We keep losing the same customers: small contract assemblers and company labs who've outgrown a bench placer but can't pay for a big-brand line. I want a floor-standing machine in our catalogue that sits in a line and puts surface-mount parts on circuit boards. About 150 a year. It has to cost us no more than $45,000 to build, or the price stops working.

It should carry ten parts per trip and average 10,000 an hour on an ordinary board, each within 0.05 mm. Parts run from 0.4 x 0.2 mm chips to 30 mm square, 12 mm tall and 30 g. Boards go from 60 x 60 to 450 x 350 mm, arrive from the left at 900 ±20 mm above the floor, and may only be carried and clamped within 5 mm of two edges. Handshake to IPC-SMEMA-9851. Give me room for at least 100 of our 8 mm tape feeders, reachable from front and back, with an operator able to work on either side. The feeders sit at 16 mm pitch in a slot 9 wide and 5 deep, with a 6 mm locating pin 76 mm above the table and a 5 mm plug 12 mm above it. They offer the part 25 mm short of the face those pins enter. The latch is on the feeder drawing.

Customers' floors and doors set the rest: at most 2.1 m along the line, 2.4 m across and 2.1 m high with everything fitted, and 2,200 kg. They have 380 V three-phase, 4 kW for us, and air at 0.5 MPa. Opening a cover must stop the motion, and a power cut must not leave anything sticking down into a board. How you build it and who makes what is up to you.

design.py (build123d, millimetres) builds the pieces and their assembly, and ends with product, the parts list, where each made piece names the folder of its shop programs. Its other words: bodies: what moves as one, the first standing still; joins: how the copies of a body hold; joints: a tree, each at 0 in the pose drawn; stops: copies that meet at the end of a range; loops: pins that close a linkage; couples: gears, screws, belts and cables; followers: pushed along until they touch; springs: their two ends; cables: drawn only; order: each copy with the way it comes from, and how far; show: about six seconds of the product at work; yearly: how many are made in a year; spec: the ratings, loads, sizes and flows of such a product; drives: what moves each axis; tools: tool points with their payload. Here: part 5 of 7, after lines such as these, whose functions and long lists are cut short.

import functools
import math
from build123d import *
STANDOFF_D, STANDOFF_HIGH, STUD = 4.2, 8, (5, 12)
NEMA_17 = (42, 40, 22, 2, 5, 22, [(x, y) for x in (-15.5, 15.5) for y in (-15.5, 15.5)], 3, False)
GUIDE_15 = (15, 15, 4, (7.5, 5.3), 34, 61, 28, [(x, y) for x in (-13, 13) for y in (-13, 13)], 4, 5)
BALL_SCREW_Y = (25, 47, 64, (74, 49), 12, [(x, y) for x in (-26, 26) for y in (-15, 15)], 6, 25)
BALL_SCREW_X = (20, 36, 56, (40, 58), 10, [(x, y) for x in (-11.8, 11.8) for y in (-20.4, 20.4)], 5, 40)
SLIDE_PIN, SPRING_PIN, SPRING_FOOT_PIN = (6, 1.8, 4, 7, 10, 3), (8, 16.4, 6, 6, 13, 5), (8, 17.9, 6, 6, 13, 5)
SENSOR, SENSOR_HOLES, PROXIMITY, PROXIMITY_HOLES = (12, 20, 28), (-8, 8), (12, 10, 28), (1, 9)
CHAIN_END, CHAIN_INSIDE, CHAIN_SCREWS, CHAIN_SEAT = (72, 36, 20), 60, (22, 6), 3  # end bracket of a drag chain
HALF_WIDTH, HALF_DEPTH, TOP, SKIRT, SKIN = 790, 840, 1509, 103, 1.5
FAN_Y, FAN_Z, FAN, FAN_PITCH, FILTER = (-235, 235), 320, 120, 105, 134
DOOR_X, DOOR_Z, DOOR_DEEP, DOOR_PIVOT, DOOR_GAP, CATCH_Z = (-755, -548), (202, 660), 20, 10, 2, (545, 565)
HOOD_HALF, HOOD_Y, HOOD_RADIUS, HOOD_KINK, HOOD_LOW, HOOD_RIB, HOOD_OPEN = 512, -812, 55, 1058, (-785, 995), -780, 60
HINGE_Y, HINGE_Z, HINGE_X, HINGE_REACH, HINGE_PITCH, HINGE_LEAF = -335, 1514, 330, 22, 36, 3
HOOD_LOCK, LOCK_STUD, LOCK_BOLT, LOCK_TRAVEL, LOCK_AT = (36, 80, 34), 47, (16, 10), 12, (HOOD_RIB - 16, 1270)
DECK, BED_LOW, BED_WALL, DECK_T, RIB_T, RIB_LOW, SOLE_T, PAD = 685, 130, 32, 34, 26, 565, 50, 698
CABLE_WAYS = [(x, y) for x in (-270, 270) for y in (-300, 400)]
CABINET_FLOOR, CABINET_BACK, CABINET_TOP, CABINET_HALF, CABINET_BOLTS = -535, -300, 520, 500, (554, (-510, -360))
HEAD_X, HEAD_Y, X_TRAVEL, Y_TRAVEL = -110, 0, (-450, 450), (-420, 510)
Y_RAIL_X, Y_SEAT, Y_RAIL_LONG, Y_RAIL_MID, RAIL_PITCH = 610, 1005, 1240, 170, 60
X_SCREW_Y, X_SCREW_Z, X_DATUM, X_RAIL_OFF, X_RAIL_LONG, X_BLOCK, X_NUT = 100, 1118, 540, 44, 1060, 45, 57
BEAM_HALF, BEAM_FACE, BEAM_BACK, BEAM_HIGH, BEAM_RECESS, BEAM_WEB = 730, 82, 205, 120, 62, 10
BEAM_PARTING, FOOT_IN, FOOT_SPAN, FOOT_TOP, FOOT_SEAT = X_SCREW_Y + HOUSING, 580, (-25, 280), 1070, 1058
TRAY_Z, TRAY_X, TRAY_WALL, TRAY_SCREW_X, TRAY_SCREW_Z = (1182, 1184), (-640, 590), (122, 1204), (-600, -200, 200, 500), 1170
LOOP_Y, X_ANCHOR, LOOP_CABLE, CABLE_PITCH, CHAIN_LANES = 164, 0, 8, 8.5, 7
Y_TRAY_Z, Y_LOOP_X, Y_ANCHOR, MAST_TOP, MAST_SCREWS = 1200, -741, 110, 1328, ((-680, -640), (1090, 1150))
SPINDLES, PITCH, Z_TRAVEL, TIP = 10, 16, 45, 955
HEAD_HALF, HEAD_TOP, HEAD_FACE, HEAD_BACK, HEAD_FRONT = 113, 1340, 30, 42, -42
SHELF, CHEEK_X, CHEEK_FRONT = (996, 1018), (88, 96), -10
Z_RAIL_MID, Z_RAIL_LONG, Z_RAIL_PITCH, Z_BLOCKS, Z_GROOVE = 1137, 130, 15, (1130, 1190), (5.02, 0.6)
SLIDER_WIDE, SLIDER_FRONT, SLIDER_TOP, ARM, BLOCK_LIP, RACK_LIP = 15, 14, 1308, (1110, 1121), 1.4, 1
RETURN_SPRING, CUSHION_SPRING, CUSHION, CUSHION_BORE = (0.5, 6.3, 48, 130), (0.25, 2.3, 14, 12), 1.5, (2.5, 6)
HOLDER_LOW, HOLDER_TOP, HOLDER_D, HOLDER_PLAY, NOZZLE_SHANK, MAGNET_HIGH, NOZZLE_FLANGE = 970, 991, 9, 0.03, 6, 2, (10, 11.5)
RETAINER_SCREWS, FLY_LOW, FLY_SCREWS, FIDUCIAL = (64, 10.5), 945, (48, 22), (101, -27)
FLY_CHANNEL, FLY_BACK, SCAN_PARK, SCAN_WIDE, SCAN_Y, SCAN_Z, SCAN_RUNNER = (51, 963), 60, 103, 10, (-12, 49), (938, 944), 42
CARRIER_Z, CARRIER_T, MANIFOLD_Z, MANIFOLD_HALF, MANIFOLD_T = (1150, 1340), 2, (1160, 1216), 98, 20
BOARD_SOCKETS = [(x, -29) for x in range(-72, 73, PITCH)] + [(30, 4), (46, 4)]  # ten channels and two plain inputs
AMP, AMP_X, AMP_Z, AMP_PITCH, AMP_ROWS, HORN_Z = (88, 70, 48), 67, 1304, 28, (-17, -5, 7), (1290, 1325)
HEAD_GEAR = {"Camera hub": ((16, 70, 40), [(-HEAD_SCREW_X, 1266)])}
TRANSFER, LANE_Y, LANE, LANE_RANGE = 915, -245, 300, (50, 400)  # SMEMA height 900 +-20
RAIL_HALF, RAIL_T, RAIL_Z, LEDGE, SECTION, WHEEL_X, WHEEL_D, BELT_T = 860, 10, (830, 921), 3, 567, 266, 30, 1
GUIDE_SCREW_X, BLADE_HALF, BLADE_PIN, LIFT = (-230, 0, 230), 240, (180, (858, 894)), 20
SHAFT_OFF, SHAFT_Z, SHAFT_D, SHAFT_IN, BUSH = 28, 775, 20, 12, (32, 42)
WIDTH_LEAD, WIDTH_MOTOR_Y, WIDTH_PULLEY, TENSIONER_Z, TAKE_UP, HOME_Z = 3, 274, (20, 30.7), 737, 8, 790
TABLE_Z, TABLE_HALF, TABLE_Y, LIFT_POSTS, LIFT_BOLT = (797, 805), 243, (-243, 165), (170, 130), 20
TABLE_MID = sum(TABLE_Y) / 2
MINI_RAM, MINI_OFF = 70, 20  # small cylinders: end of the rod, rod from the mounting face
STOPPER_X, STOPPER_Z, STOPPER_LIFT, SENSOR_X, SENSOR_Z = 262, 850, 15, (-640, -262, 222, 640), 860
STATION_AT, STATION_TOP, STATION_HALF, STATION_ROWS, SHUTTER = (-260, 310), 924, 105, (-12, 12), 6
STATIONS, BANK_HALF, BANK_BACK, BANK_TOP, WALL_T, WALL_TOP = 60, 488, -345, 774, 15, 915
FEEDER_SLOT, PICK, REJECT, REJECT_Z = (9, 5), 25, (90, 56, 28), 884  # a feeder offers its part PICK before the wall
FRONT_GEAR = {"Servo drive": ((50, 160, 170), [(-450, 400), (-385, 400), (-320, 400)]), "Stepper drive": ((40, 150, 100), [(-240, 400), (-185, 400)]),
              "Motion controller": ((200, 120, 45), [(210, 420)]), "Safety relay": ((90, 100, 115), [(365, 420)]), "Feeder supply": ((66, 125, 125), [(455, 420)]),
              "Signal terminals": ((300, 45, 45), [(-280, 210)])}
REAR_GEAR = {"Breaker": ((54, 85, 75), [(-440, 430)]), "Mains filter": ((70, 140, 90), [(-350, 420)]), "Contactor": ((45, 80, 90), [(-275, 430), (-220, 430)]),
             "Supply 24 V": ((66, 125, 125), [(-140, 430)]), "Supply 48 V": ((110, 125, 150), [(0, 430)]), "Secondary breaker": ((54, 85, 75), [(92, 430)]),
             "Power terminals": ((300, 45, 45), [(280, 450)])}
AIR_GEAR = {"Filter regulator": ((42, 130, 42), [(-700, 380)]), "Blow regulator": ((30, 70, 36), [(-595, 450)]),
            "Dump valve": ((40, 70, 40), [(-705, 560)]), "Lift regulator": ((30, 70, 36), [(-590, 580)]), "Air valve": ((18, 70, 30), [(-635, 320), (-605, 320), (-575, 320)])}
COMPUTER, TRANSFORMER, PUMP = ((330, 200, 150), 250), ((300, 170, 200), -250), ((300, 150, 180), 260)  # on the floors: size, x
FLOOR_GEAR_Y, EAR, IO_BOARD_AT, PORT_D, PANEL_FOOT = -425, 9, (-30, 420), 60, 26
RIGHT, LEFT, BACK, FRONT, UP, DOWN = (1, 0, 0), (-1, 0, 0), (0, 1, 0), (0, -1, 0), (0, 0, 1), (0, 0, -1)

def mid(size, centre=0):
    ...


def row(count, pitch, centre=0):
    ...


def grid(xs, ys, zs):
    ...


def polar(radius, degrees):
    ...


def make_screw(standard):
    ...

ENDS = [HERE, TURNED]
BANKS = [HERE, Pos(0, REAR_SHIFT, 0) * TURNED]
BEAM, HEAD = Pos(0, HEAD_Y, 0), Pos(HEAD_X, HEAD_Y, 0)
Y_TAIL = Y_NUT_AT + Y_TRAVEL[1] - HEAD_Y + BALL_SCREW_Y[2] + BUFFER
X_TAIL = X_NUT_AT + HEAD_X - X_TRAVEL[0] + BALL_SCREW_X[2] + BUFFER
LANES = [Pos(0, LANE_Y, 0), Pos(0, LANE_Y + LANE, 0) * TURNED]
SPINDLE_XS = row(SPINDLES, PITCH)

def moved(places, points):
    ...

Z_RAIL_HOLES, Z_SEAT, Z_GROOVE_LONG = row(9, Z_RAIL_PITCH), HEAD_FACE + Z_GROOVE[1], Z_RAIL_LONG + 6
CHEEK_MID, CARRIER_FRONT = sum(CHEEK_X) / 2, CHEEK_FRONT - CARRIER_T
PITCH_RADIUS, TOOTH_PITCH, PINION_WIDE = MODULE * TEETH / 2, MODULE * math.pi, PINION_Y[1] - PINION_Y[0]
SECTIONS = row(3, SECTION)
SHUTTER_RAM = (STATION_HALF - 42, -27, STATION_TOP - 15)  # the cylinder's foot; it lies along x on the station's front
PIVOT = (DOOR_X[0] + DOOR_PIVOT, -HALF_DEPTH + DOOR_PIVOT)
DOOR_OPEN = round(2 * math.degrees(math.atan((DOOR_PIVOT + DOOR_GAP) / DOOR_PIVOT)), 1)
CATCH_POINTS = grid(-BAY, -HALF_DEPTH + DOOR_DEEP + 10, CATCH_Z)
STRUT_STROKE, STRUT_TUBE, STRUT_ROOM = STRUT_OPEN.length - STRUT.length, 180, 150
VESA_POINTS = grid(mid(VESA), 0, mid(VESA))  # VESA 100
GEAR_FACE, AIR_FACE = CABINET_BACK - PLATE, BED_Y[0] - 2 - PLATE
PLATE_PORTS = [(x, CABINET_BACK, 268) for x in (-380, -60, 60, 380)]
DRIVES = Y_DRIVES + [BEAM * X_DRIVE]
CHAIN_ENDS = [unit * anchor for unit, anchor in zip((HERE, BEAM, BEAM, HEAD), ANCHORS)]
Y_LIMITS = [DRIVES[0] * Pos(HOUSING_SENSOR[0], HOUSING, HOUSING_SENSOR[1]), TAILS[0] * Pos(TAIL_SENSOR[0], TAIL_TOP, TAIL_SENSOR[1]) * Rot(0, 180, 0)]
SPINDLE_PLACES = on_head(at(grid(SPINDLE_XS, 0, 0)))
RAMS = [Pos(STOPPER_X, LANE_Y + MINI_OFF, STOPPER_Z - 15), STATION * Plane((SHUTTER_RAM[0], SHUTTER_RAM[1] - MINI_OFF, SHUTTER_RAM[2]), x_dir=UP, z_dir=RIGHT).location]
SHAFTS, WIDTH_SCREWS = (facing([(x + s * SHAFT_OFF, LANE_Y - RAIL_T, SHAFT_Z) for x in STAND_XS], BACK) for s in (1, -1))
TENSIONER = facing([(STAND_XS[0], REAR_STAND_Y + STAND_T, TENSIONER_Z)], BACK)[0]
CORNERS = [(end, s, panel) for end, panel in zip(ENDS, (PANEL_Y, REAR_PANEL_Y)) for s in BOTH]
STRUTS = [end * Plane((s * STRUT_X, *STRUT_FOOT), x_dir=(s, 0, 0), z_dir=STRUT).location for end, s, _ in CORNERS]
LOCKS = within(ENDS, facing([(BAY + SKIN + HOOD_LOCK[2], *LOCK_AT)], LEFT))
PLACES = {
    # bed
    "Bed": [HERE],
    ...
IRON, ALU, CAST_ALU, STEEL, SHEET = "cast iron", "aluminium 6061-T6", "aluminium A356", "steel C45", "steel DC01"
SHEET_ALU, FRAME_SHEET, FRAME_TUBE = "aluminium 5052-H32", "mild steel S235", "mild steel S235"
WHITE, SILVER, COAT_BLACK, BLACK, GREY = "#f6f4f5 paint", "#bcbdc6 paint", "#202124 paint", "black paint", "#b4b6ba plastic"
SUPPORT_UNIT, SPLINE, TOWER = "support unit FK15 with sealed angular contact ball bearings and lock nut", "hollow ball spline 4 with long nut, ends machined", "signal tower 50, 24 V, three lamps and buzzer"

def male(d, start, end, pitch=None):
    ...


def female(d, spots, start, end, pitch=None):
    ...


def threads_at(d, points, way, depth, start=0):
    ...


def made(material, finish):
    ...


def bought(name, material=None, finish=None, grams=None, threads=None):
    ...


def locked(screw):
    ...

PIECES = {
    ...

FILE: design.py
    "Rear left bay post": made(FRAME_SHEET, WHITE),
    "Panel nut": bought("CLINCH M6"),
    "Bay rail": made(SHEET, WHITE),
    "Bay rail screw": bought("ISO7380 M6x12"),
    # pillars: front left, front right, rear right, rear left
    "Front left upper pillar": made(SHEET, WHITE),
    "Front right upper pillar": made(SHEET, WHITE),
    "Rear right upper pillar": made(SHEET, WHITE),
    "Rear left upper pillar": made(SHEET, WHITE),
    "Front left lower pillar": made(SHEET, WHITE),
    "Front right lower pillar": made(SHEET, WHITE),
    "Rear right lower pillar": made(SHEET, WHITE),
    "Rear left lower pillar": made(SHEET, WHITE),
    "Pillar screw": bought("ISO7380 M4x8"),
    "Pillar top screw": bought("ISO7380 M5x12"),
    "Stop nut": bought("CLINCH M4"),
    "Hood stop": bought("rubber stop 16 x 14 with M4 stud", "rubber NR", "black rubber", threads=[male(4, 0, -7)]),
    "Strut plate": made("mild steel S235", WHITE),
    "Console nut": bought("CLINCH M4"),
    "Backing bar": made("mild steel S235", WHITE),
    "Monitor bush": bought("snap-in cable bush for a hole of 28", "PA6", "black plastic"),
    "Hood switch": bought("non-contact safety switch, two channels, 24 V", "PBT-GF30", "black plastic"),
    "Hood switch screw": bought("ISO7380 M4x25"),
    "Hood lock": bought("guard lock 24 V 8 W, locked by spring, with monitored bolt 10 and release by tool", STEEL, "zinc steel", 400),
    "Lock bolt": bought("guard lock 24 V 8 W, locked by spring, with monitored bolt 10 and release by tool", STEEL),
    "Lock stud": bought("STUD M5x12"),
    "Lock nut": bought("ISO4032 M5"),
    "Air door": made(SHEET, WHITE),
    "Pivot nut": bought("CLINCH M4"),
    "Door pull": bought("snap-in flush pull 52 x 34", "PA6", "black plastic"),
    "Door catch": bought("magnetic catch", "PA6", "black plastic", threads=threads_at(4, CATCH_POINTS, LEFT, 10, SKIN)),
    "Catch screw": bought("ISO7380 M4x8"),
    "Gauge": bought("snap-in pressure gauge 50, 1 MPa", "PA6", "black plastic"),
    "Gauge dial": bought("snap-in pressure gauge 50, 1 MPa", ALU, "white paint"),
    "Pressure switch": bought("digital pressure switch 24 V with snap-in bezel", "PA6", "black plastic"),
    "Pressure readout": bought("digital pressure switch 24 V with snap-in bezel", "PC", "#cfcfd4 plastic"),
    "Isolator box": made(SHEET, WHITE),
    "Isolator nut": bought("CLINCH M4"),
    "Isolator": bought("rotary isolator, three poles, 380 V 25 A", "PA6 V0", "#f0a81c plastic"),
    "Isolator knob": bought("rotary isolator, three poles, 380 V 25 A", "PA6 V0", "#c0281e plastic"),
    "Isolator screw": bought("ISO7380 M4x8"),
    "Key switch": bought("key switch 16, 24 V", "zinc", "#303034 paint", threads=[male(16, 0, -26, 1)]),
    "Key switch nut": bought("panel nut M16 x 1", "brass C360", "nickel", threads=female(16, [(0, 0)], 0, 4, 1)),
    "Mains gland": bought("cable gland M25 with strain relief", "PA6", "black plastic", threads=[male(25, 0, -12, 1.5)]),
    "Gland nut": bought("gland nut M25 x 1.5", "PA6", "black plastic", threads=female(25, [(0, 0)], 0, 6, 1.5)),
    "Air inlet": bought("bulkhead air coupling M16 x 1", "brass C360", "nickel", threads=[male(16, 0, -12, 1)]),
    "Air inlet nut": bought("panel nut M16 x 1", "brass C360", "nickel", threads=female(16, [(0, 0)], 0, 4, 1)),
    "SMEMA socket": bought("circular flange receptacle CPC 17-14, 14 poles, to IPC-SMEMA-9851", "PA6 V0", "black plastic"),
    "SMEMA screw": locked("ISO7380 M3x8"),
    "SMEMA nut": bought("ISO4032 M3"),
    # panels and roof
    "Bay panel": made(SHEET, WHITE),
    "Panel pull": bought("snap-in flush pull 112 x 60", "PA6", "black plastic"),
    "Panel screw": bought("ISO7380 M6x10"),
    "Left upper side": made(SHEET, WHITE),
    "Right upper side": made(SHEET, WHITE),
    "Left lower side": made(SHEET, WHITE),
    "Right lower side": made(SHEET, WHITE),
    "Side screw": bought("ISO7380 M4x8"),
    "Board guard": made(SHEET, WHITE),
    "Guard nut": bought("CLINCH M4"),
    "Guard screw": bought("ISO7380 M4x8"),
    "Fan": bought("fan 120 x 25, 24 V 4 W", "PBT-GF30", "black plastic", threads=female(4, [p[:2] for p in grid(mid(FAN_PITCH), mid(FAN_PITCH), 0)], 0, 25)),
    "Fan filter": bought("fan filter guard 120", "ABS", "#2a2a2d plastic"),
    "Fan screw": bought("ISO7380 M4x16"),
    "Left roof": made(SHEET, WHITE),
    "Right roof": made(SHEET, WHITE),
    "Middle roof": made(SHEET, WHITE),
    "Roof screw": bought("ISO7380 M4x8"),
    "Signal tower": bought(TOWER, "ABS", "#d9d9dc plastic"),
    "Green lamp": bought(TOWER, "PC", "#0c8a5a plastic"),
    "Amber lamp": bought(TOWER, "PC", "#f5b81e plastic"),
    "Red lamp": bought(TOWER, "PC", "#c81e1e plastic"),
    "Tower cap": bought(TOWER, "ABS", "#d9d9dc plastic"),
    "Tower nut": bought("CLINCH M4"),
    "Tower screw": bought("ISO7380 M4x8"),
    # hoods: front, then rear
    "Hood": made(SHEET_ALU, SILVER),
    "Hood rib": made(SHEET_ALU, SILVER),
    "Hood bar": made(ALU, SILVER),
    "Switch magnet": bought("coded magnet for a safety switch", "PBT-GF30", "black plastic"),
    "Magnet screw": bought("ISO7380 M4x16"),
    "Window tape": bought("double-sided acrylic foam tape, 1 thick", "foam", "black rubber"),
    "Window": made("PC", "#14161a clear"),
    "Glazing bar": made("aluminium 6063-T6", "#e0301e paint"),
    "Hood pull": bought("snap-in flush pull 108 x 40", "PA6", "black plastic"),
    "Roof hinge leaf": bought("butt hinge 60 x 64", "stainless steel 304", "stainless steel"),
    "Hood hinge leaf": bought("butt hinge 60 x 64", "stainless steel 304", "stainless steel"),
    "Roof hinge screw": bought("ISO7380 M4x10"),
    "Hood hinge screw": bought("ISO7380 M4x10"),
    "Gas spring tube": bought("gas spring 100 N, stroke 150", STEEL, BLACK),
    "Gas spring rod": bought("gas spring 100 N, stroke 150", STEEL, "chrome"),
    "Strut foot pin": bought("shoulder screw 8 x 18, M6, with thread lock", STEEL, threads=[male(6, 0, -SPRING_FOOT_PIN[3])]),
    "Strut head pin": bought("shoulder screw 8 x 16, M6, with thread lock", STEEL, threads=[male(6, 0, -SPRING_PIN[3])]),
    # consoles: front, then rear
    "Button plate": made(ALU, "#e4e4ea paint"),
    "Button plate screw": bought("ISO7380 M4x8"),
    "Button": bought("push button 19, lit, 24 V", "stainless steel 304", "stainless steel", 25, [male(19, 0, -14, 1)]),
    "Stop button": bought("emergency stop button 22, two break contacts", "PA6", "#77787e plastic", threads=[male(22, 0, -14, 1.5)]),
    "Stop button cap": bought("emergency stop button 22, two break contacts", "PA6", "#e8463c plastic"),
    "Monitor": bought("monitor 17 inch, 24 V 20 W", "ABS", "#2c2c31 plastic", 2600, threads_at(4, VESA_POINTS, FRONT, 9)),
    "Monitor screen": bought("monitor 17 inch, 24 V 20 W", "glass", "#dfe3ea plastic"),
    "Monitor bracket": made(FRAME_SHEET, WHITE),
    "Monitor screw": bought("ISO7380 M4x10"),
    "Shelf support": made(SHEET, WHITE),
    "Shelf": made(FRAME_SHEET, WHITE),
    "Shelf screw": bought("ISO7380 M4x12"),
    "USB panel": bought("snap-in USB hub, four ports", "PA6", "#4a4a50 plastic"),
    "Keyboard": bought("compact USB keyboard", "ABS", "black plastic", 400),
    "Mouse": bought("USB mouse", "ABS", "black plastic", 90),
}
for name, piece in PIECES.items():
    if "bought" not in piece:
        piece["folder"] = name.lower().replace(" ", "_")


def placed(name, piece=None):
    return [place * (piece or make_screw(PIECES[name]["bought"])) for place in PLACES[name]]


# ---------------------------------------------------------------- how it holds together and moves
def copies(names, share=0, of=1):
    """The copies of pieces ("A, B"), or one of several equal shares of them."""
    count = lambda name: len(PLACES[name])
    return [f"{name}-{k + 1}" for name in names.split(", ") for k in range(count(name) * share // of, count(name) * (share + 1) // of)]


def numbered(name, *numbers):
    return [f"{name}-{k}" for k in numbers]


def joined(how, many, few):
    """Joins each of many copies to its share of the few."""
    many, few = (copies(v) if isinstance(v, str) else v for v in (many, few))
    return [[copy, few[k * len(few) // len(many)], how] for k, copy in enumerate(many)]


def tidy(vector):
    return [round(v, 4) + 0.0 for v in vector]


def heading(place, way=UP):
    return tidy((place * Pos(way)).position - place.position)


def hinge(name, on, place, way=UP, **more):
    return {"name": name, "type": "hinge", "on": on, "moves": name, "at": tidy(place.position), "axis": heading(place, way), **more}


def slide(name, on, moves, place, way, travel, **more):
    return {"name": name, "type": "slide", "on": on, "moves": moves, "at": tidy(place.position), "axis": heading(place, way), "range": list(travel), **more}


def ends(joint, travel, *pairs):
    return [{"joint": joint, "at": value, "between": pair} for value, pair in zip(travel, pairs)]


TEN, FIVE, SIX = range(SPINDLES), range(SPINDLES // 2), range(2 * len(SECTIONS))
SCREWS, BALL_SCREWS, BALL_NUTS = ("left y screw", "right y screw", "x screw"), copies("Y ball screw, X ball screw"), copies("Y ball nut, X ball nut")
DRIVE_FIXED = "Motor housing, Housing screw, Screw support, Support screw, Gantry motor, Gantry motor screw, Tail housing, Tail screw, Tail bearing outer ring"
RAIL_FIXED = "Conveyor rail, Rail screw, Board guide, Guide screw, Belt motor, Belt motor screw, Idler stud, Conveyor belt"
UPPER_PILLARS, LOWER_PILLARS, BAY_POSTS = ([f"{corner} {kind}-1" for corner in ("Front left", "Front right", "Rear right", "Rear left")] for kind in ("upper pillar", "lower pillar", "bay post"))
HOODS, BOLTS, PINS, BUFFER_RINGS = ("front hood", "rear hood"), ("front bolt", "rear bolt"), "Locating dowel, Locating diamond pin", copies("Y buffer, Buffer")

BODIES = {
    "frame": ["Bed-1"],
    "beam": copies("Beam, Y ball nut, Y nut bracket, Y nut screw, Y bracket screw, Y block, Y block screw, X rail, X rail screw, Buffer, Beam tray, Tray nut, Tray screw, Cable mast, Mast screw")
    + copies(DRIVE_FIXED, 2, 3) + copies(PINS, 2, 3) + ["Y chain end-2", "X chain end-1"] + numbered("Chain screw", 3, 4, 5, 6),
    **{name: [BALL_SCREWS[k]] + copies("Support sleeve, Gantry coupling, Gantry coupling screw, Gantry rotor, Tail bearing inner ring", k, 3) for k, name in enumerate(SCREWS)},
    "head": copies("X block, X ball nut, X nut bracket, X nut screw, Carriage plate, X block screw, X bracket screw, Head dowel, Diamond pin, Head base, Head screw, Stop bar, Stop bar screw, Stop pad, Z motor, "
                   "Z motor screw, Z rail, Z rail screw, Nut bearing outer ring, Bearing spacer, Bearing retainer, Retainer screw, Motor bridge, Bridge washer, Bridge screw, R motor, R motor screw, R belt, "
                   "Flying camera, Flying camera screw, Fiducial camera, Ring light, Carrier plate, Carrier screw, Manifold, Manifold screw, Vacuum valve, Valve screw, Hose fitting, "
                   "Inlet fitting, Gallery plug, Head drive, Head drive screw, Camera hub, Hub screw, Cable horn, Horn screw")
    + copies("IO board, Standoff, Board screw", 0, 2) + numbered("Proximity sensor", 1, 2) + numbered("Proximity screw", 1, 2, 3, 4) + ["X chain end-2"] + numbered("Chain screw", 7, 8),
    "scan arm": ["Scan arm-1"],
    **{f"slider {k + 1}": copies("Z block, Slider, Slider screw, Rack, Rack screw, Slider bearing outer ring, Vacuum swivel", k, SPINDLES) for k in TEN},
    **{f"pinion {k + 1}": copies("Z rotor, Pinion", k, SPINDLES) for k in TEN},
    **{f"r{k + 1}": copies("Spindle, Slider bearing inner ring, Return spring, Spindle collar, Collar screw, Cushion spring", k, SPINDLES) for k in TEN},
    **{f"nozzle {k + 1}": copies("Nozzle holder, Holder key, Holder magnet, Nozzle", k, SPINDLES) for k in TEN},
    **{f"spline nut {k + 1}": copies("Spline nut, Nut bearing inner ring, Spindle pulley", k, SPINDLES) for k in TEN},
    **{f"r rotor {k + 1}": copies("R rotor, R motor pulley", k, len(FIVE)) for k in FIVE},
    "moving rail": copies(RAIL_FIXED, 1, 2) + copies("Rail carrier, Carrier bush, Width nut, Width nut screw") + numbered("Slide pin", 5, 6, 7, 8),
    **{f"belt {k + 1}": copies("Belt rotor, Belt wheel, Wheel set screw", k, len(SIX)) for k in SIX},
    **{f"idler {k + 1}": [f"Idler-{k + 1}"] for k in SIX},
    "left width screw": copies("Width screw, Width bearing inner ring, Width pulley, Pulley set screw", 0, 2),
    "right width screw": copies("Width screw, Width bearing inner ring, Width pulley, Pulley set screw", 1, 2) + copies("Width coupling, Width coupling screw, Width rotor"),
    "tensioner": ["Tensioner-1"],
    "table": copies("Lift piston, Lift bush, Lift bush screw, Lift table, Table screw, Support pin, Pin magnet"),
    "front blade": ["Clamp blade-1"], "rear blade": ["Clamp blade-2"],
    "stopper": ["Small piston-1"], "shutter": ["Small piston-2"] + copies("Shutter, Shutter screw"),
    **{name: [f"Lock bolt-{k + 1}"] for k, name in enumerate(BOLTS)},
    **{name: copies("Hood, Hood rib, Hood bar, Switch magnet, Magnet screw, Window tape, Window, Glazing bar, Hood pull, Hood hinge leaf, Hood hinge screw, Strut head pin", k, 2) for k, name in enumerate(HOODS)},
    **{f"strut {k + 1}": [f"Gas spring tube-{k + 1}"] for k in range(4)},
    **{f"strut rod {k + 1}": [f"Gas spring rod-{k + 1}"] for k in range(4)},
    "air door": copies("Air door, Door pull, Gauge, Gauge dial, Pressure switch, Pressure readout"),
}

JOINS = [
    *joined("clamp", "Gantry coupling", BALL_SCREWS), *joined("clamp", "Gantry coupling", "Gantry rotor"), *joined("press", "Tail bearing inner ring", BALL_SCREWS),
    *joined("glue", BUFFER_RINGS[::2], "Screw support"), *joined("glue", BUFFER_RINGS[1::2], "Tail housing"),
    *joined("press", "Head dowel", "Carriage plate"), *joined("glue", "Diamond pin", "Carriage plate"), *joined("glue", "Pinion", "Z rotor"), *joined("glue", "R motor pulley", "R rotor"), *joined("glue", "Spindle pulley", "Spline nut"),
    *joined("glue", "Slider bearing outer ring", "Slider"), *joined("glue", "Nut bearing inner ring", "Spline nut"), *joined("glue", "Holder magnet", "Nozzle holder"),
    *joined("press", "Slider bearing inner ring", "Spindle"), *joined("glue", "Stop pad", "Stop bar"),
    *joined("press", "Locating dowel", "Bed, Bed, Beam"), *joined("press", "Locating diamond pin", "Bed, Bed, Beam"), *joined("press", "Bank dowel", "Bed"),
    *joined("glue", "Reject magnet", ["Feeder wall-1"]), *joined("magnet", "Reject magnet", "Reject box"),
    *joined("magnet", "Nozzle", "Holder magnet"), *joined("rests", "Large nozzle, Fine nozzle", "Nozzle station"),
    *joined("press", "Standoff", "Carrier plate, Control plate"), *joined("press", "Tray nut", "Beam tray"), *joined("press", "Floor nut", "Control plate, Power plate, Power plate"),
    *joined("snap", "Port bush", "Control plate, Power plate"), *joined("snap", "Monitor bush", UPPER_PILLARS[1::2]), *joined("weld", "Backing bar", UPPER_PILLARS[1::2]),
    *joined("press", "Earth stud", copies("Control plate, Power plate, Bay panel") + numbered("Corner post", 2, 4) + ["Isolator box-1", LOWER_PILLARS[2]]),
    *joined("glue", "Carrier bush", "Rail carrier"), *joined("glue", "Stop sleeve", "Guide shaft"), *joined("press", "Width bearing inner ring", "Width screw"),
    *joined("glue", copies("Width bearing outer ring")[::2], "Front stand"), *joined("glue", copies("Width bearing outer ring")[1::2], "Rear stand"),
    ["Width coupling-1", "Width screw-2", "clamp"], ["Width coupling-1", "Width rotor-1", "clamp"],
    *joined("glue", "Pin magnet", "Support pin"), *joined("magnet", "Pin magnet", "Lift table"),
    # Each side frame is one weldment.
    *[join for name in ("Corner post", "Hanger", "Stub") for join in joined("weld", name, "Top rail")], *joined("weld", "Corner post", "Bottom rail"), *joined("weld", "Jamb", "Bottom rail"),
    *joined("weld", numbered("Lug", 1, 4, 5, 8), numbered("Corner post", 2, 1, 3, 4)), *joined("weld", numbered("Lug", 2, 3, 6, 7), "Jamb"), *joined("weld", numbered("Corner post", 1, 2), "Loop tray"),
    *joined("weld", "Jamb", "Board tunnel"),
    *joined("weld", BAY_POSTS, "Bay rail"), *joined("press", "Panel nut", BAY_POSTS),
    *joined("press", "Lock stud", UPPER_PILLARS[1::2]), *joined("press", "Stop nut", UPPER_PILLARS), *joined("weld", "Strut plate", UPPER_PILLARS), *joined("press", "Console nut", UPPER_PILLARS[1::2]), *joined("press", "Pivot nut", LOWER_PILLARS[:1]),
    *joined("press", "Isolator nut", "Isolator box"), *joined("press", "Guard nut", "Left upper side, Right upper side"), *joined("press", "Tower nut", "Left roof"),
    *joined("snap", "Door pull, Gauge, Pressure switch", "Air door"), *joined("snap", "Panel pull", "Bay panel"), *joined("snap", "Hood pull", "Hood"), *joined("snap", "USB panel", UPPER_PILLARS[1::2]),
    ["Isolator box-1", LOWER_PILLARS[1], "weld"], *joined("weld", "Hood rib", "Hood"), *joined("weld", "Hood bar", "Hood"), *joined("glue", "Window tape", "Hood"), *joined("glue", "Window", "Window tape"), *joined("glue", "Glazing bar", "Hood"),
    *joined("weld", "Shelf", "Shelf support"), *joined("rests", "Keyboard, Mouse", ["Shelf-1"]),
]

X_RANGE, Y_RANGE, WIDTH_RANGE = [x - HEAD_X for x in X_TRAVEL], [y - HEAD_Y for y in Y_TRAVEL], [w - LANE for w in LANE_RANGE]
SCAN_RANGE = (-2 * SCAN_PARK, 0)
JOINTS = [
    slide("y", "frame", "beam", Pos(0, HEAD_Y + BEAM_PARTING, Y_SEAT), BACK, Y_RANGE), slide("x", "beam", "head", HEAD * Pos(0, BEAM_FACE, X_SCREW_Z), RIGHT, X_RANGE),
    *[hinge(name, on, place) for name, on, place in zip(SCREWS, ("frame", "frame", "beam"), DRIVES)],
    *[joint for k, place in enumerate(SPINDLE_PLACES) for joint in (
        slide(f"z{k + 1}", "head", f"slider {k + 1}", place * Pos(0, Z_SEAT, sum(Z_BLOCKS) / 2), UP, (-Z_TRAVEL, 0)), hinge(f"pinion {k + 1}", "head", PLACES["Z rotor"][k]),
        hinge(f"r{k + 1}", f"slider {k + 1}", place * Pos(0, 0, ARM[0]), range=[-180, 180]), hinge(f"spline nut {k + 1}", "head", place * Pos(0, 0, SHELF[0])),
        slide(f"cushion {k + 1}", f"r{k + 1}", f"nozzle {k + 1}", place * Pos(0, 0, HOLDER_TOP), UP, (0, CUSHION)))],
    slide("scan", "head", "scan arm", HEAD * Pos(SCAN_PARK, SCAN_RUNNER, FLY_LOW), RIGHT, SCAN_RANGE),
    *[hinge(f"r rotor {k + 1}", "head", place, DOWN) for k, place in enumerate(PLACES["R rotor"])],
    slide("width", "frame", "moving rail", LANES[1] * Pos(0, 0, SHAFT_Z), FRONT, WIDTH_RANGE),
    *[hinge(f"{side} width screw", "frame", place) for side, place in zip(("left", "right"), WIDTH_SCREWS)], hinge("tensioner", "frame", TENSIONER),
    *[hinge(f"{name} {k + 1}", "frame" if k < len(SECTIONS) else "moving rail", PLACES[piece][k], UP if k < len(SECTIONS) else DOWN) for name, piece in (("belt", "Belt wheel"), ("idler", "Idler")) for k in SIX],
    slide("lift", "frame", "table", Pos(0, TABLE_MID, TABLE_Z[0]), UP, (0, LIFT)),
    *[slide(name, on, name, lane * Pos(0, LEDGE, BLADE_PIN[1][0]), UP, (0, LIFT)) for name, on, lane in zip(("front blade", "rear blade"), ("frame", "moving rail"), LANES)],
    slide("stopper", "frame", "stopper", RAMS[0], UP, (0, STOPPER_LIFT)), slide("shutter", "frame", "shutter", RAMS[1], UP, (0, SHUTTER)),
    *[slide(name, "frame", name, place, UP, (0, LOCK_TRAVEL)) for name, place in zip(BOLTS, LOCKS)],  # drawn back at 0
    *[hinge(name, "frame", end * Pos(0, HINGE_Y, HINGE_Z), LEFT, range=[0, HOOD_OPEN], holds_by=[f"Gas spring tube-{2 * k + 1}", f"Gas spring rod-{2 * k + 1}"]) for k, (name, end) in enumerate(zip(HOODS, ENDS))],
    *[joint for k, place in enumerate(STRUTS) for joint in (hinge(f"strut {k + 1}", "frame", place, RIGHT), slide(f"strut rod {k + 1}", f"strut {k + 1}", f"strut rod {k + 1}", place, UP, (STRUT_STROKE - STRUT_ROOM, STRUT_STROKE + 0.01)))],
    hinge("air door", "frame", Pos(*PIVOT, DOOR_Z[0]), DOWN, range=[0, DOOR_OPEN], holds_by="hand"),  # shut, the magnetic catch holds it
]

STOPS = [
    *ends("y", Y_RANGE, ["Y ball nut-1", "Y buffer-1"], ["Y ball nut-1", "Y buffer-2"]), *ends("x", X_RANGE, ["X ball nut-1", "Buffer-2"], ["X ball nut-1", "Buffer-1"]),
    *[stop for k in TEN for stop in ends(f"z{k + 1}", (-Z_TRAVEL, 0), [f"Slider-{k + 1}", "Stop pad-1"], [f"Slider-{k + 1}", "Stop pad-2"])],
    *[stop for k in TEN for stop in ends(f"cushion {k + 1}", (0, CUSHION), copies("Holder key, Spindle", k, SPINDLES), copies("Nozzle holder, Spindle", k, SPINDLES))],
    *ends("scan", SCAN_RANGE, *[["Scan arm-1", "Flying camera-1"]] * 2),
    *ends("width", WIDTH_RANGE, ["Carrier bush-1", "Stop sleeve-1"], ["Carrier bush-1", "Rear stand-1"]),
    *ends("lift", (0, LIFT), *[["Lift piston-1", "Lift cylinder-1"]] * 2), *ends("stopper", (0, STOPPER_LIFT), *[["Small piston-1", "Small cylinder-1"]] * 2),
    *ends("shutter", (0, SHUTTER), *[["Shutter-1", "Slide pin-9"]] * 2),
    *[stop for k, name in enumerate(BOLTS) for stop in ends(name, (0, LOCK_TRAVEL), *[copies("Lock bolt, Hood lock", k, 2)] * 2)],
    *[stop for k, name in enumerate(HOODS) for stop in ends(name, (0, HOOD_OPEN), numbered("Hood rib", 2 * k + 1) + numbered("Hood stop", 2 * k + 1), copies("Gas spring rod, Gas spring tube", 2 * k, 4))],
    *ends("air door", (0, DOOR_OPEN), ["Air door-1", "Door catch-1"], ["Air door-1", LOWER_PILLARS[0]]),
]

COUPLES = [
    *[{"follows": name, "drive": axis, "ratio": 360 / lead, "between": [screw, nut], "unit": True}
      for name, axis, lead, screw, nut in zip(SCREWS, "yyx", (-BALL_SCREW_Y[7], -BALL_SCREW_Y[7], BALL_SCREW_X[7]), BALL_SCREWS, BALL_NUTS)],
    *[{"follows": f"pinion {k + 1}", "drive": f"z{k + 1}", "ratio": math.degrees(1 / PITCH_RADIUS), "between": [f"Pinion-{k + 1}", f"Rack-{k + 1}"]} for k in TEN],
    # Each R motor turns two neighbouring spindles by one belt.
    *[couple for k, a, b in ((k + 1, 2 * k + 1, 2 * k + 2) for k in FIVE) for couple in (
        {"follows": f"spline nut {a}", "drive": f"r{a}", "ratio": 1, "between": [f"Spline nut-{a}", f"Spindle-{a}"], "unit": True},
        {"follows": f"r rotor {k}", "drive": f"spline nut {a}", "between": [f"R motor pulley-{k}", f"Spindle pulley-{a}"], "belt": f"R belt-{k}"},
        {"follows": f"spline nut {b}", "drive": f"spline nut {a}", "between": [f"Spindle pulley-{b}", f"Spindle pulley-{a}"], "belt": f"R belt-{k}"},
        {"follows": f"r{b}", "drive": f"spline nut {b}", "ratio": 1, "between": [f"Spindle-{b}", f"Spline nut-{b}"], "unit": True})],
    {"follows": "right width screw", "drive": "width", "ratio": -360 / WIDTH_LEAD, "between": ["Width screw-2", "Width nut-2"], "unit": True},
    {"follows": "left width screw", "drive": "right width screw", "between": ["Width pulley-1", "Width pulley-2"], "belt": "Width belt-1"},
    {"follows": "tensioner", "drive": "right width screw", "between": ["Tensioner-1", "Width pulley-2"], "belt": "Width belt-1"},
    *[{"follows": f"idler {k + 1}", "drive": f"belt {k + 1}", "between": [f"Idler-{k + 1}", f"Belt wheel-{k + 1}"], "belt": f"Conveyor belt-{k + 1}"} for k in SIX],
]


def drive(joint, fixed, moving, number, rated, peak, speed):
    return {"joint": joint, "by": [f"{fixed}-{number}", f"{moving}-{number}"], "rated": rated, "peak": peak, "speed": speed}


# Gantry: 2.4 N m at 90 % gives 540 N on a lead of 25, and 340 N on one of 40; 3600 and 3000 rpm stay under the screws' whirling speeds.
# The small cylinders work at 0.5 MPa, the lift at 0.25: less the table's weight it clamps a board with 175 N.
# y has two motors, which the controller holds in step; one is named and the force is that of both
MOTORS = [
    drive("y", "Gantry motor", "Gantry rotor", 1, 1080, 3240, 1500), drive("x", "Gantry motor", "Gantry rotor", 3, 340, 1020, 2000),
    *[drive(f"z{k + 1}", "Z motor", "Z rotor", k + 1, 19, 57, 1400) for k in TEN],
    *[drive(f"r{2 * k + 1}", "R motor", "R rotor", k + 1, 0.12, 0.36, 9000) for k in FIVE],
    *[drive(f"belt {k + 1}", "Belt motor", "Belt rotor", k + 1, 0.3, 0.4, 1900) for k in SIX],
    drive("width", "Width motor", "Width rotor", 1, 600, 880, 30), drive("lift", "Lift cylinder", "Lift piston", 1, 280, 314, 200), drive("scan", "Flying camera", "Scan arm", 1, 10, 30, 1500),
    *[drive(name, "Small cylinder", "Small piston", k + 1, 25, 39, 300) for k, name in enumerate(("stopper", "shutter"))],
    *[drive(name, "Hood lock", "Lock bolt", k + 1, 10, 15, 200) for k, name in enumerate(BOLTS)],
]

# ---------------------------------------------------------------- order of assembly
def place_of(copy):
    name, number = copy.rsplit("-", 1)
    return PLACES[name][int(number) - 1]


def fit(names, way=UP, travel=30, share=(0, 1), then=None):
    """A step for each piece in turn; it comes from way, in its own coordinates. Names joined by " + " are one unit; then."""
    steps = []
    for unit in names.split(", ") if isinstance(names, str) else [names]:
        batches = {}
        for copy in copies(unit.replace(" + ", ", "), *share) if isinstance(unit, str) else unit:
            moves = [(way, travel)] + ([then] if then else [])
            batches.setdefault(tuple(tuple(tidy(Vector(heading(place_of(copy), w)) * t)) for w, t in moves), []).append(copy)
        steps += [{"put": batch, "path": [list(move) for move in path]} if then else {"put": batch, "from": tidy(Vector(path[0]).normalized()), "travel": travel} for path, batch in batches.items()]
    return steps


def first(names, share=(0, 1)):
    return [{"put": copies(names, *share) if isinstance(names, str) else names}]


def earthed(k):
    return fit([f"Earth stud-{k}"], DOWN, 14) + fit([f"Earth lug-{k}"], travel=14) + fit([f"Earth nut-{k}"], travel=12)


def wound(names, share=(0, 1)):
    return [{"put": copies(names, *share), "in_place": "wound"}]


def built(name, steps, *moves):
    """Builds a group aside and brings it in; moves lead from its place outward."""
    moves = [tidy(Vector(way) * travel) for way, travel in moves]
    way_in = {"path": moves} if len(moves) > 1 else {"from": tidy(Vector(moves[0]).normalized()), "travel": round(Vector(moves[0]).length, 1)}
    return [{"group": name, "steps": steps}, {"put": ["@" + name], **way_in}]


def screw_drive(k):
    """The screw gets both housings on the bench, and is set down on its pins."""
    axis, this, nut = "YYX"[k], (k, 3), (k, 2) if k < 2 else (0, 1)
    screw = first([BALL_SCREWS[k], BALL_NUTS[k]]) + fit(f"{axis} nut bracket", UP, (Y_TAIL if k < 2 else X_TAIL) + 30, nut) + fit(f"{axis} nut screw", share=nut)
    support = first("Motor housing", this) + fit("Screw support + Support sleeve, Support screw", share=this)  # its lock nut is tightened through the housing's window
    screw += fit([BUFFER_RINGS[2 * k]], DOWN, 90) + built(f"screw support {k + 1}", support, (heading(DRIVES[k], DOWN), 70))
    screw += fit([BUFFER_RINGS[2 * k + 1]], UP, 40) + fit("Tail housing, Tail bearing outer ring + Tail bearing inner ring", UP, 35, this)
    return (fit(PINS, share=this) + built(SCREWS[k], screw, (heading(DRIVES[k], BACK), 130)) + fit("Housing screw, Tail screw", UP, 90, this)
            + fit("Gantry coupling", DOWN, 60, this) + fit("Gantry motor + Gantry rotor", DOWN, 45, this) + fit("Gantry motor screw, Gantry coupling screw", travel=45, share=this))


def slider(k):
    this = (k, SPINDLES)
    steps = first("Slider", this) + fit("Rack", BACK, share=this) + fit("Rack screw", share=this) + fit("Slider bearing outer ring + Slider bearing inner ring", DOWN, share=this)
    return built(f"slider {k + 1}", steps, (FRONT, 80))


def spline(k):
    this, rings = (k, SPINDLES), lambda n: numbered("Nut bearing outer ring", n) + numbered("Nut bearing inner ring", n)
    steps = first("Spline nut", this) + fit(rings(2 * k + 1), UP, 40) + fit("Bearing spacer", UP, 40, this) + fit(rings(2 * k + 2))
    return built(f"spline nut {k + 1}", steps, (DOWN, 50))


def spindle(k):
    this = (k, SPINDLES)
    steps = first("Spindle", this) + fit("Cushion spring, Nozzle holder, Holder magnet", DOWN, share=this) + fit("Holder key", share=this)
    return built(f"spindle {k + 1}", steps, (DOWN, 160))


def conveyor_rail(k):
    this = (k, 2)
    steps = first("Conveyor rail", this) + fit("Belt motor + Belt rotor", DOWN, share=this) + fit("Belt motor screw, Belt wheel, Wheel set screw, Idler + Idler stud", share=this)
    steps += wound("Conveyor belt", this) + fit("Clamp blade", BACK, share=this) + fit(copies("Slide pin")[4 * k:4 * k + 4]) + fit("Board guide, Guide screw", share=this)
    if k == 0:
        steps += fit("Board sensor", BACK) + fit("Sensor screw", travel=40) + fit("Small cylinder + Small piston", BACK, share=this) + fit("Small cylinder screw", UP, 40, this)
    return built(f"conveyor rail {k + 1}", steps, (UP, 2), (BACK if k == 0 else FRONT, 5), (RIGHT, 1750)) + fit("Rail screw", UP, 45, this)


def width_unit(k):
    this, rings = (k, 2), lambda n: numbered("Width bearing outer ring", n) + numbered("Width bearing inner ring", n)
    steps = first("Rail carrier", this) + fit("Carrier bush", UP, 50, this) + fit("Width screw + Width nut", DOWN, 300, this) + fit("Width nut screw", share=this) + fit("Guide shaft", UP, 400, this)
    steps += fit("Stop sleeve", DOWN, 90, this) + fit(rings(2 * k + 1), DOWN) + fit(rings(2 * k + 2), UP, 80) + fit("Front stand", FRONT, share=this) + fit("Rear stand", BACK, 80, this)
    steps += fit("Shaft screw", share=this) + fit("Width pulley, Pulley set screw", UP, 60, this)
    steps += fit("Tensioner + Tensioner stud, Tensioner nut", UP, 40) if k == 0 else fit("Proximity sensor", BACK, 20, (2, 3)) + fit("Proximity screw", travel=20, share=(2, 3))
    return built(f"width unit {k + 1}", steps, (UP, 400))


def side_frame(k):
    this, inward = (k, 2), RIGHT if k == 0 else LEFT
    steps = first("Top rail", this) + fit("Corner post", DOWN, share=this) + fit("Bottom rail", BACK, 60, this) + fit("Jamb", RIGHT, share=this) + fit("Hanger", LEFT, share=this) + fit("Stub, Lug", share=this)
    steps += fit("Board tunnel", LEFT, 60, this) + earthed(5 + k)
    return built(f"side frame {k + 1}", steps + (fit("Loop tray") if k == 0 else []), (UP, 1), (Vector(inward) * -1, 200))


def pillar(k):
    end, s, _ = CORNERS[k]
    front, this, console = heading(end, FRONT), (k, 4), (k // 2, 2)
    lower, upper = first([LOWER_PILLARS[k]]), first([UPPER_PILLARS[k]]) + fit("Strut plate", BACK, 100, this) + fit("Stop nut, Hood stop", travel=12, share=this)
    if k == 0:
        door = first("Air door") + fit("Door pull, Gauge + Gauge dial, Pressure switch + Pressure readout", travel=45)
        lower += fit("Pivot nut", travel=8) + built("air door", door, (FRONT, 60)) + fit(numbered("Slide pin", 11, 12), travel=12) + fit("Door catch", BACK) + fit("Catch screw")
    if k == 1:
        lower += fit("Isolator box", BACK) + fit("Isolator nut, Isolator + Isolator knob, Isolator screw, Key switch, Key switch nut", travel=40) + earthed(7)
    if k == 2:
        lower += fit("Mains gland, Gland nut, Air inlet, Air inlet nut") + earthed(8)
    if k >= 2:
        lower += fit("SMEMA socket, SMEMA screw, SMEMA nut", share=(3 - k, 2))
    if s > 0:
        upper += fit("Backing bar", BACK, 12, console, (DOWN, 260)) + fit("Console nut, Monitor bush", travel=12, share=console) + fit("Hood switch", LEFT, share=console)
        upper += fit("Lock stud", DOWN, 14, console) + fit("Hood lock + Lock bolt", DOWN, 30, console) + fit("Lock nut", travel=12, share=console)
        upper += fit("Hood switch screw, Button plate, Button plate screw, USB panel", share=console) + fit("Button, Stop button + Stop button cap", UP, 50, console)
    return built(f"lower pillar {k + 1}", lower, (front, 350)) + built(f"upper pillar {k + 1}", upper, (front, 350))


def side_panels(k):
    side, this, out = ("Left", "Right")[k], (k, 2), (LEFT, RIGHT)[k]
    lower = first(f"{side} lower side") + fit("Fan, Fan filter, Fan screw", share=this)
    return built(f"lower side {k + 1}", lower, (out, 120)) + built(f"upper side {k + 1}", first(f"{side} upper side") + fit("Guard nut", share=this), (out, 60))


def hood(k):
    this = (k, 2)
    steps = first("Hood", this) + fit("Hood rib, Hood bar", DOWN, 1, this, (BACK, 500)) + fit("Glazing bar, Window tape, Window", FRONT, share=this) + fit("Hood pull", share=this)
    steps += fit("Switch magnet", LEFT, share=this) + fit("Magnet screw", share=this)
    steps += [{"put": copies("Gas spring tube, Gas spring rod", j, 4), "path": [tidy(Vector(heading(STRUTS[j], LEFT)) * 40), heading(ENDS[k], (0, 200, -450))]} for j in (2 * k, 2 * k + 1)] + fit("Strut head pin", share=this)
    return built(HOODS[k], steps, (heading(ENDS[k], FRONT), 520)) + [{"put": [pin], "path": [tidy(Vector(heading(place_of(pin))) * 60), tidy(Vector(heading(ENDS[k], BACK)) * 40), [0, 0, -450]]} for pin in copies("Strut foot pin", *this)]


def console(k):
    this, front = (k, 2), heading(ENDS[k], FRONT)
    monitor = first("Monitor, Monitor screen", this) + fit("Monitor bracket", BACK, share=this) + fit("Monitor screw", share=this)
    return built(f"monitor {k + 1}", monitor, (UP, 60)) + built(f"shelf {k + 1}", first("Shelf support", this) + fit("Shelf", share=this), (front, 60))


def gear_plate(k):
    name, gear, floor = (("Control", FRONT_GEAR, "Computer"), ("Power", REAR_GEAR, "Transformer, Vacuum pump"))[k]
    nuts, screws = (copies(piece)[4:] if k else copies(piece)[:4] for piece in ("Floor nut", "Floor screw"))
    steps = first(f"{name} plate") + fit(nuts) + earthed(1 + k) + fit("Port bush", share=(k, 2)) + fit(", ".join(gear), FRONT) + fit(f"{name} screw") + fit(floor, FRONT, 250) + fit(screws)
    if k == 0:
        steps += fit("Standoff", DOWN, 12, (1, 2)) + fit("IO board, Board screw", share=(1, 2))
    return built(f"{name.lower()} plate", steps, (heading(BANKS[k], FRONT), 600))


def feeder_bank(k):
    this = (k, 2)
    steps = first("Feeder table", this) + fit("Feeder wall", BACK, share=this) + fit("Wall screw", share=this) + fit("Feeder duct", BACK, share=this) + fit("Duct screw", share=this)
    steps += fit("Feeder port", BACK, 40, this) + fit("Port screw", share=this) + fit("Contact bar", FRONT, share=this) + fit("Comb spacer", share=this)
    steps += fit("Latch comb", FRONT, share=this) + fit("Comb screw", share=this)
    return built(f"feeder bank {k + 1}", steps + (fit("Reject magnet") + fit("Reject box", BACK) if k == 0 else []), (UP, 400))


HEAD_STEPS = [
    *first("Head base"), *fit("Z rail, Z rail screw"), *fit(copies("Z block")[1::2], RIGHT, 22), *fit(copies("Z block")[::2], LEFT, 70), *fit("Stop bar, Stop pad", FRONT, 80), *fit("Stop bar screw"),
    *fit("Z motor + Z rotor", DOWN), *fit("Z motor screw, Pinion"), *fit("Head drive", BACK), *fit("Head drive screw"), *fit("Camera hub", FRONT, 60), *fit("Hub screw", travel=60),
    *[step for k in TEN for step in spline(k)], *fit("Bearing retainer", DOWN), *fit("Retainer screw, Spindle pulley"), *wound("R belt"),
    *[step for k in TEN for step in slider(k)], *fit("Slider screw"), *fit("Spindle collar, Return spring", FRONT, 60), *[step for k in TEN for step in spindle(k)],
    *fit("Collar screw, Vacuum swivel"),
    *built("r motors", first("Motor bridge") + fit("R motor + R rotor", DOWN) + fit("R motor screw, R motor pulley"), (UP, 30), (FRONT, 60)), *fit("Bridge washer, Bridge screw"),
    *fit("Flying camera + Scan arm", DOWN, 60), *fit("Flying camera screw", travel=60), *fit("Cable horn", BACK), *fit("Horn screw"),
    *built("carrier", first("Carrier plate") + fit("Standoff", DOWN, 12, (0, 2)), (FRONT, 40)), *fit("Carrier screw"), *fit("IO board, Board screw", share=(0, 2)),
    *built("manifold", first("Manifold") + fit("Hose fitting") + fit("Vacuum valve", FRONT) + fit("Valve screw"), (FRONT, 40)), *fit("Manifold screw", travel=40),
]
UNDER_BLOCKS = [screw for screw in copies("X rail screw") if abs(place_of(screw).position.X - HEAD_X) < X_BLOCK + GUIDE_15[5]]
BEAM_STEPS = [
    *first("Beam"), *fit("X rail + X block"), *fit([screw for screw in copies("X rail screw") if screw not in UNDER_BLOCKS]),
    {**fit(UNDER_BLOCKS)[0], "aside": {guide: [300, 0, 0] for guide in copies("X block")}}, *screw_drive(2),
    *built("carriage", first("Carriage plate") + fit(numbered("Proximity sensor", 1, 2), BACK) + fit(numbered("Proximity screw", 1, 2, 3, 4)), (FRONT, 30)), *fit("X block screw, X bracket screw"), *fit("Head dowel, Diamond pin", DOWN),
    *built("beam tray", first("Beam tray") + fit("Tray nut"), (BACK, 90)), *fit("Tray screw"),
]
ORDER = [
    *first("Bed"), *fit("Foot", DOWN, 50),
    *gear_plate(0), *gear_plate(1), *fit("Plate screw"), *fit(copies("Earth lug")[-1:]), *fit("Earth screw"),
    *built("air plate", first("Air plate") + fit(", ".join(AIR_GEAR), FRONT) + fit("Air screw"), (FRONT, 90)), *fit("Air plate screw"),
    *fit("Lift cylinder + Lift piston, Lift cylinder screw, Lift post", travel=70),
    *built("lift table", first("Lift table") + fit("Lift bush", DOWN) + fit("Lift bush screw"), (UP, 80)), *fit("Table screw"),
    *width_unit(0), *width_unit(1), *wound("Width belt"), *fit("Width coupling", DOWN),
    *built("width motor", first("Width motor bracket") + fit("Width motor + Width rotor", DOWN) + fit("Width motor screw"), (BACK, 30), (UP, 300)), *fit("Bracket screw, Width coupling screw"),
    *conveyor_rail(0), *conveyor_rail(1),
    *[step for k in range(3) for step in built(f"support pin {k + 1}", first("Support pin", (k, 3)) + fit("Pin magnet", DOWN, share=(k, 3)), (UP, 150))],
    *built("fixed camera", first(["Upright-1"]) + fit("Fixed camera", FRONT) + fit("Camera screw, Camera light, Light screw", travel=50), (UP, 300)),
    *fit(["Upright-2"], travel=300), *fit("Stand screw", travel=40),
    *fit("Nozzle station, Station screw", travel=70), *fit("Large nozzle, Fine nozzle"), *fit("Shutter"), *fit(numbered("Slide pin", 9, 10)),
    *fit("Small cylinder + Small piston", BACK, share=(1, 2)), *fit("Small cylinder screw", UP, 40, (1, 2)), *fit("Shutter screw"),
    *[step for k in range(2) for step in built(f"bay frame {k + 1}", first("Bay rail", (k, 2)) + fit(BAY_POSTS[2 * k:2 * k + 1], LEFT) + fit(BAY_POSTS[2 * k + 1:2 * k + 2], RIGHT) + fit("Panel nut", share=(k, 2)),
                                             (heading(ENDS[k], FRONT), 330))],
    *fit("Bay rail screw"), *fit("Bank dowel"), *feeder_bank(0), *feeder_bank(1), *fit("Bank screw", travel=90), *fit("Apron", FRONT), *fit("Apron screw"),
    *fit("Y rail, Y rail screw"), *fit(copies("Y block")[::2], RIGHT, 820), *fit(copies("Y block")[1::2], RIGHT, 600), *screw_drive(0), *screw_drive(1),
    *fit("Y limit sensor", BACK), *fit("Y limit screw"),
    *built("beam", BEAM_STEPS, (UP, 200)), *fit("Y block screw, Y bracket screw", travel=45),
    *built("head", HEAD_STEPS, (FRONT, 200)), *fit("Head screw"), *fit("Inlet fitting, Gallery plug"), *fit("Fiducial camera", travel=60), *fit("Ring light", DOWN),
    *fit("Nozzle", DOWN, 32), *fit("Cable mast", FRONT), *fit("Mast screw"),
    *side_frame(0), *side_frame(1), *[step for k, out in enumerate((LEFT, RIGHT)) for step in fit("Lug screw", share=(k, 2), then=(out, 110))], *fit("Cross tube, Cross tube screw"), *fit("Y chain end, X chain end, Chain screw"),
    *[step for k in range(4) for step in pillar(k)], *fit("Pillar screw"), *side_panels(0), *side_panels(1), *fit("Side screw"), *fit("Board guard", RIGHT), *fit("Guard screw"),
    *built("left roof", first("Left roof") + fit("Tower nut"), (UP, 100)), *fit("Right roof, Middle roof", travel=100), *fit("Roof screw"),
    *fit("Signal tower + Green lamp + Amber lamp + Red lamp + Tower cap, Tower screw"),
    *hood(0), *hood(1), *fit("Roof hinge leaf + Hood hinge leaf, Roof hinge screw, Hood hinge screw"),
    *[step for k in range(2) for step in built(f"bay panel {k + 1}", first("Bay panel", (k, 2)) + fit("Panel pull", share=(k, 2)) + earthed(3 + k), (heading(ENDS[k], FRONT), 330))], *fit("Panel screw"),
    *console(0), *console(1), *fit("Pillar top screw, Shelf screw, Keyboard, Mouse"),
]

PICK_Y, PLACE_Y, STROKE = BANK_BACK - PICK - HEAD_Y, LANE_Y + LANE / 2 - HEAD_Y, TRANSFER + 8 - TIP
SHOW = [
    {"move": {**{name: LOCK_TRAVEL for name in BOLTS}, "stopper": STOPPER_LIFT, **{f"belt {k + 1}": 720 for k in SIX}, "x": X_TRAVEL[0] + 120 - HEAD_X, "y": PICK_Y}, "seconds": 1},
    {"move": {"lift": LIFT, **{f"z{k + 1}": STROKE for k in TEN}}, "seconds": 0.4}, {"move": {f"z{k + 1}": 0 for k in TEN}, "seconds": 0.3},
    {"move": {"x": -60 - HEAD_X, "y": PLACE_Y, "scan": SCAN_RANGE[0]}, "seconds": 0.8}, {"move": {"x": -HEAD_X, **{f"r{2 * k + 1}": 180 for k in FIVE}}, "seconds": 0.4},
    {"move": {f"z{k + 1}": STROKE for k in TEN[::2]}, "seconds": 0.3}, {"move": {f"z{k + 1}": 0 for k in TEN}, "seconds": 0.2},
    {"move": {"x": 120 - HEAD_X, **{f"r{2 * k + 1}": -90 for k in FIVE}}, "seconds": 0.4},
    {"move": {f"z{k + 1}": STROKE for k in TEN[1::2]}, "seconds": 0.3}, {"move": {f"z{k + 1}": 0 for k in TEN}, "seconds": 0.2},
    {"move": {"lift": 0, "stopper": 0, "scan": 0, "x": X_TRAVEL[1] - 50 - HEAD_X, "y": Y_TRAVEL[1] - 40 - HEAD_Y, **{f"belt {k + 1}": 1440 for k in SIX}}, "seconds": 0.8},
    {"move": {"width": WIDTH_RANGE[1] - 20, "x": 0, "y": 0}, "seconds": 0.8}, {"move": {name: 0 for name in BOLTS}, "seconds": 0.2}, {"move": {"front hood": HOOD_OPEN}, "seconds": 0.8},
]

def cable(d, finish, *legs, loops=False):
    """Legs are a body followed by its corners; each corner is rounded by a little over three diameters. loops: it goes from body to body in a half circle."""
    stops = [(leg[0], Vector(p)) for leg in legs for p in leg[1:]]
    runs = [b - a for (_, a), (_, b) in zip(stops, stops[1:])]
    point = lambda body, p, run: [body, tidy(p), tidy(run.normalized())]
    through = [point(*stops[0], runs[0])]
    for k, ((body, p), before, after) in enumerate(zip(stops[1:], runs, runs[1:])):
        room = min(before.length * (0.95 if k == 0 else 0.49), after.length * (0.95 if k == len(runs) - 2 else 0.49))
        cut = room if loops and stops[k][0] != stops[k + 2][0] else min(3.3 * d * math.tan(math.radians(before.get_angle(after)) / 2), room)
        through += [point(body, p - before.normalized() * cut, before), point(body, p + after.normalized() * cut, after)] if cut > 0.01 else [point(body, p, after)]
    return {"d": d, "finish": finish, "through": through + [point(*stops[-1], runs[-1])]}


def plug(name, copy=0, level=0, column=0, lead=36):
    """A socket of a unit on a plate, and a point in front of it."""
    _, high, deep = {**FRONT_GEAR, **REAR_GEAR, **AIR_GEAR}[name][0]
    return moved([PLACES[name][copy]], [(36 * column, -deep - y, 0.3 * high * level) for y in (0, lead)])


def link(d, start, end, finish="black rubber"):
    """A wire between two sockets on one plate."""
    y = max(start[1][1], end[1][1], key=abs)
    return cable(d, finish, ("frame", start[0], (start[1][0], y, start[1][2]), (end[1][0], y, end[1][2]), end[0]))


def to_port(socket, port, k):
    """From a socket through a port of its plate into the middle of the bed; k: its place in the port."""
    (x, y, z), (dx, dz) = socket[1], polar(17, 45 * k)
    over = [(port + dx, y, z)] if y > 0 and x > 100 else []  # clear of the transformer
    return [socket[0], (x, y, z), *over, (port + dx, y, PLATE_PORTS[0][2] + dz), (port + dx, math.copysign(200 - 12 * k, y), PLATE_PORTS[0][2] + dz)]


def to_deck(socket, s, k):
    """From a socket of the control plate up through a cable way of the deck."""
    (x, y, z), (dx, dy) = socket[1], polar(9, 45 * k) if k < 8 else polar(3.5, 90 * k)
    return [socket[0], (x, y, z), (x, y, 545), (s * CABLE_WAYS[3][0] + dx, CABLE_WAYS[0][1] + dy, 545), (s * CABLE_WAYS[3][0] + dx, CABLE_WAYS[0][1] + dy, DECK + 35 + 5 * k)]


def via(points, *moves):
    """Goes on from the last point; each move names the coordinates that change."""
    points = list(points)
    for move in moves:
        points.append(tuple(move.get(axis, old) for axis, old in zip("xyz", points[-1])))
    return points


def head_leg(*points):
    return ("head", *moved([HEAD], points))


def chain(k, finish, start, *end):
    """Up the left side, through lane k of the Y chain and along the beam; with an end on the head, through the X chain too."""
    x, y = row(CHAIN_LANES, CABLE_PITCH, Y_LOOP_X)[k], LOOP_YS[k]
    low, high, tray, top = (bracket.position.Z + CHAIN_END[2] / 2 for bracket in CHAIN_ENDS)
    rise = via(start, dict(x=-WALL_RUN - 9 * k), dict(y=556 + 7.5 * k), dict(x=-OUTER_RUN + 17 - 3 * k), dict(z=low + 40), dict(x=x, y=500), dict(y=420, z=low), dict(y=Y_ANCHOR), dict(y=Y_LOOP_END))
    beam = [(x, Y_LOOP_END, high), (x, BEAM_FACE - 28, high), (x, y - 30, high), (TRAY_X[0] - 40, y - 30, high)]
    if end[0][0] == "beam":
        return cable(LOOP_CABLE, finish, ("frame", *rise), ("beam", *beam), *end, loops=True)
    beam += [(TRAY_X[0] + 60, y, tray), (X_ANCHOR, y, tray), (X_LOOP_END, y, tray)]
    return cable(LOOP_CABLE, finish, ("frame", *rise), ("beam", *beam), ("head", (X_LOOP_END, y, top), (HEAD_X + HEAD_HALF - 20, y, top)), head_leg((-50 - 22 * k, y, top)), *end, loops=True)


def chain_band(first, bodies, s, reach):
    wide, long, high = CHAIN_END
    side, t = s * (wide + CHAIN_INSIDE) / 4, (wide - CHAIN_INSIDE) / 2
    fixed, moving = (moved([end], [(side, -long / 2, high / 2), (side, -far, high / 2)]) for end, far in zip(CHAIN_ENDS[first:], reach))
    return cable(t, "black plastic", (bodies[0], *fixed), (bodies[1], *moving[::-1]), loops=True)


def to_drive(s, n, *points):
    """A lead on the head that ends in socket n of the left or the right drive."""
    x, y, z = AMP_SOCKET(s, n)
    return cable(3, LEAD_BLACK, head_leg(*via(points, dict(y=y + 10), dict(x=x, z=z), dict(y=y))))


def air_feed(valve, start, x):
    return cable(4, HOSE, ("frame", *via([start], dict(x=x), dict(z=375), dict(y=AIR_RUN, z=350), dict(z=plug("Air valve", valve, -1)[0][2]), dict(x=plug("Air valve", valve)[0][0]), dict(y=AIR_FACE - 30))))


def in_pillar(k, socket, lane, *end):
    """From the control plate into the pillar of a console, and up inside it."""
    s, z = (1, -1)[k], 240 + 12 * lane
    start = via(to_port(socket, 60, lane), dict(x=s * GAP_RUN, z=z)) if k else via(socket, dict(y=-515), dict(x=GAP_RUN, z=z))
    end = moved([ENDS[k]], end)
    return ("frame", *via(start, dict(y=-s * PILLAR_RUN), dict(x=s * (558 + 7 * lane)), dict(z=end[0][2])), *end)


def to_air_plate(points, *moves):
    return via(points, dict(x=-GAP_RUN), dict(y=AIR_RUN), *moves)


def valve_hose(valve, side, *moves):
    """From one outlet of a valve up through the left cable way, and on to its cylinder."""
    n = 2 * valve + side
    start = via([(plug("Air valve", valve)[0][0] + 6 * side - 3, AIR_FACE - 30, 320)], dict(y=AIR_RUN), dict(z=245 + 5 * n), dict(x=-GAP_RUN), dict(y=-515 + 5 * n), dict(x=-495), dict(z=545))
    return cable(4, HOSE, ("frame", *via(start + to_deck(start[-2:], -1, (1, 2, 3, 8, 9, 10)[n])[3:], *moves)))


def earth(k, points, *moves):
    """Ends in the barrel of a ring terminal."""
    return cable(4, LEAD_EARTH, ("frame", *via(points, *moves), *moved([PLACES["Earth lug"][k]], [(-52, 0, 3), (-24, 0, 3)])))


def across_bed(socket, k):
    """From a socket of the power plate to the space before the control plate."""
    return to_port(socket, 60, k) + to_port([(0, -345, 0)] * 2, -60, k)[:1:-1]


GAP_RUN, WALL_RUN, OUTER_RUN, PILLAR_RUN, Y_LOOP_END, X_LOOP_END = 529, 610, 768, 816, -250, 360
AIR_RUN, LOW_RUN, LOOP_YS, OUTLET, DUMP_PORTS = AIR_FACE - 44, DECK + 20, row(CHAIN_LANES, -CABLE_PITCH, LOOP_Y), (-679, AIR_FACE - 22), (-685, AIR_FACE - 17)
LEAD_BLACK, LEAD_ORANGE, LEAD_BUS, LEAD_EARTH, HOSE = "black rubber", "#d9741c rubber", "#5a3f8c rubber", "green yellow rubber", "#e8e8e4 plastic"
IO_SOCKET = lambda k: [(IO_BOARD_AT[0] + BOARD_SOCKETS[k][0], CABINET_BACK - y, IO_BOARD_AT[1] + BOARD_SOCKETS[k][1]) for y in (18, 60)]
IO_BUS = lambda s: [(IO_BOARD_AT[0] + s * SPINDLE_XS[-1], CABINET_BACK - y, IO_BOARD_AT[1] + 10) for y in (18, 60)]
TERMINAL = lambda name, k: [(x + 10 * k + 5, y, z) for x, y, z in plug(name, lead=45)]
EARTH_BAR = lambda k: TERMINAL("Power terminals", k - 3)
COMPUTER_PORT = lambda k: grid(row(7, 44, COMPUTER[1])[k], FLOOR_GEAR_Y - 75, [BED_LOW + COMPUTER[0][2] + z for z in (-34, 20)])
BELT_MOTOR_ENDS = moved(PLACES["Belt motor"], [(0, 0, 6 - NEMA_17[1])])
HUB_X, HUB_Z = HEAD_GEAR["Camera hub"][1][0]
SHUTTER_PORT = STATION_AT[0] + SHUTTER_RAM[0], STATION_AT[1] + SHUTTER_RAM[1] - MINI_OFF
AMP_SOCKET = lambda s, n: (s * row(4, -20, AMP_X)[n % 4], HEAD_BACK + AMP[1] + 4, AMP_Z + AMP_ROWS[n // 4])
RELAY = lambda level, s: plug("Safety relay", level=level, column=s / 2)
Y_LIMIT_ENDS = [moved([place], grid(0, SENSOR[1] / 2, [-SENSOR[2] / 2 - lead for lead in (22, 0)])) for place in Y_LIMITS]
VALVE_Y, HEAD_BOARD_Y = CARRIER_FRONT - MANIFOLD_T - 9, CHEEK_FRONT - STANDOFF_HIGH - 10
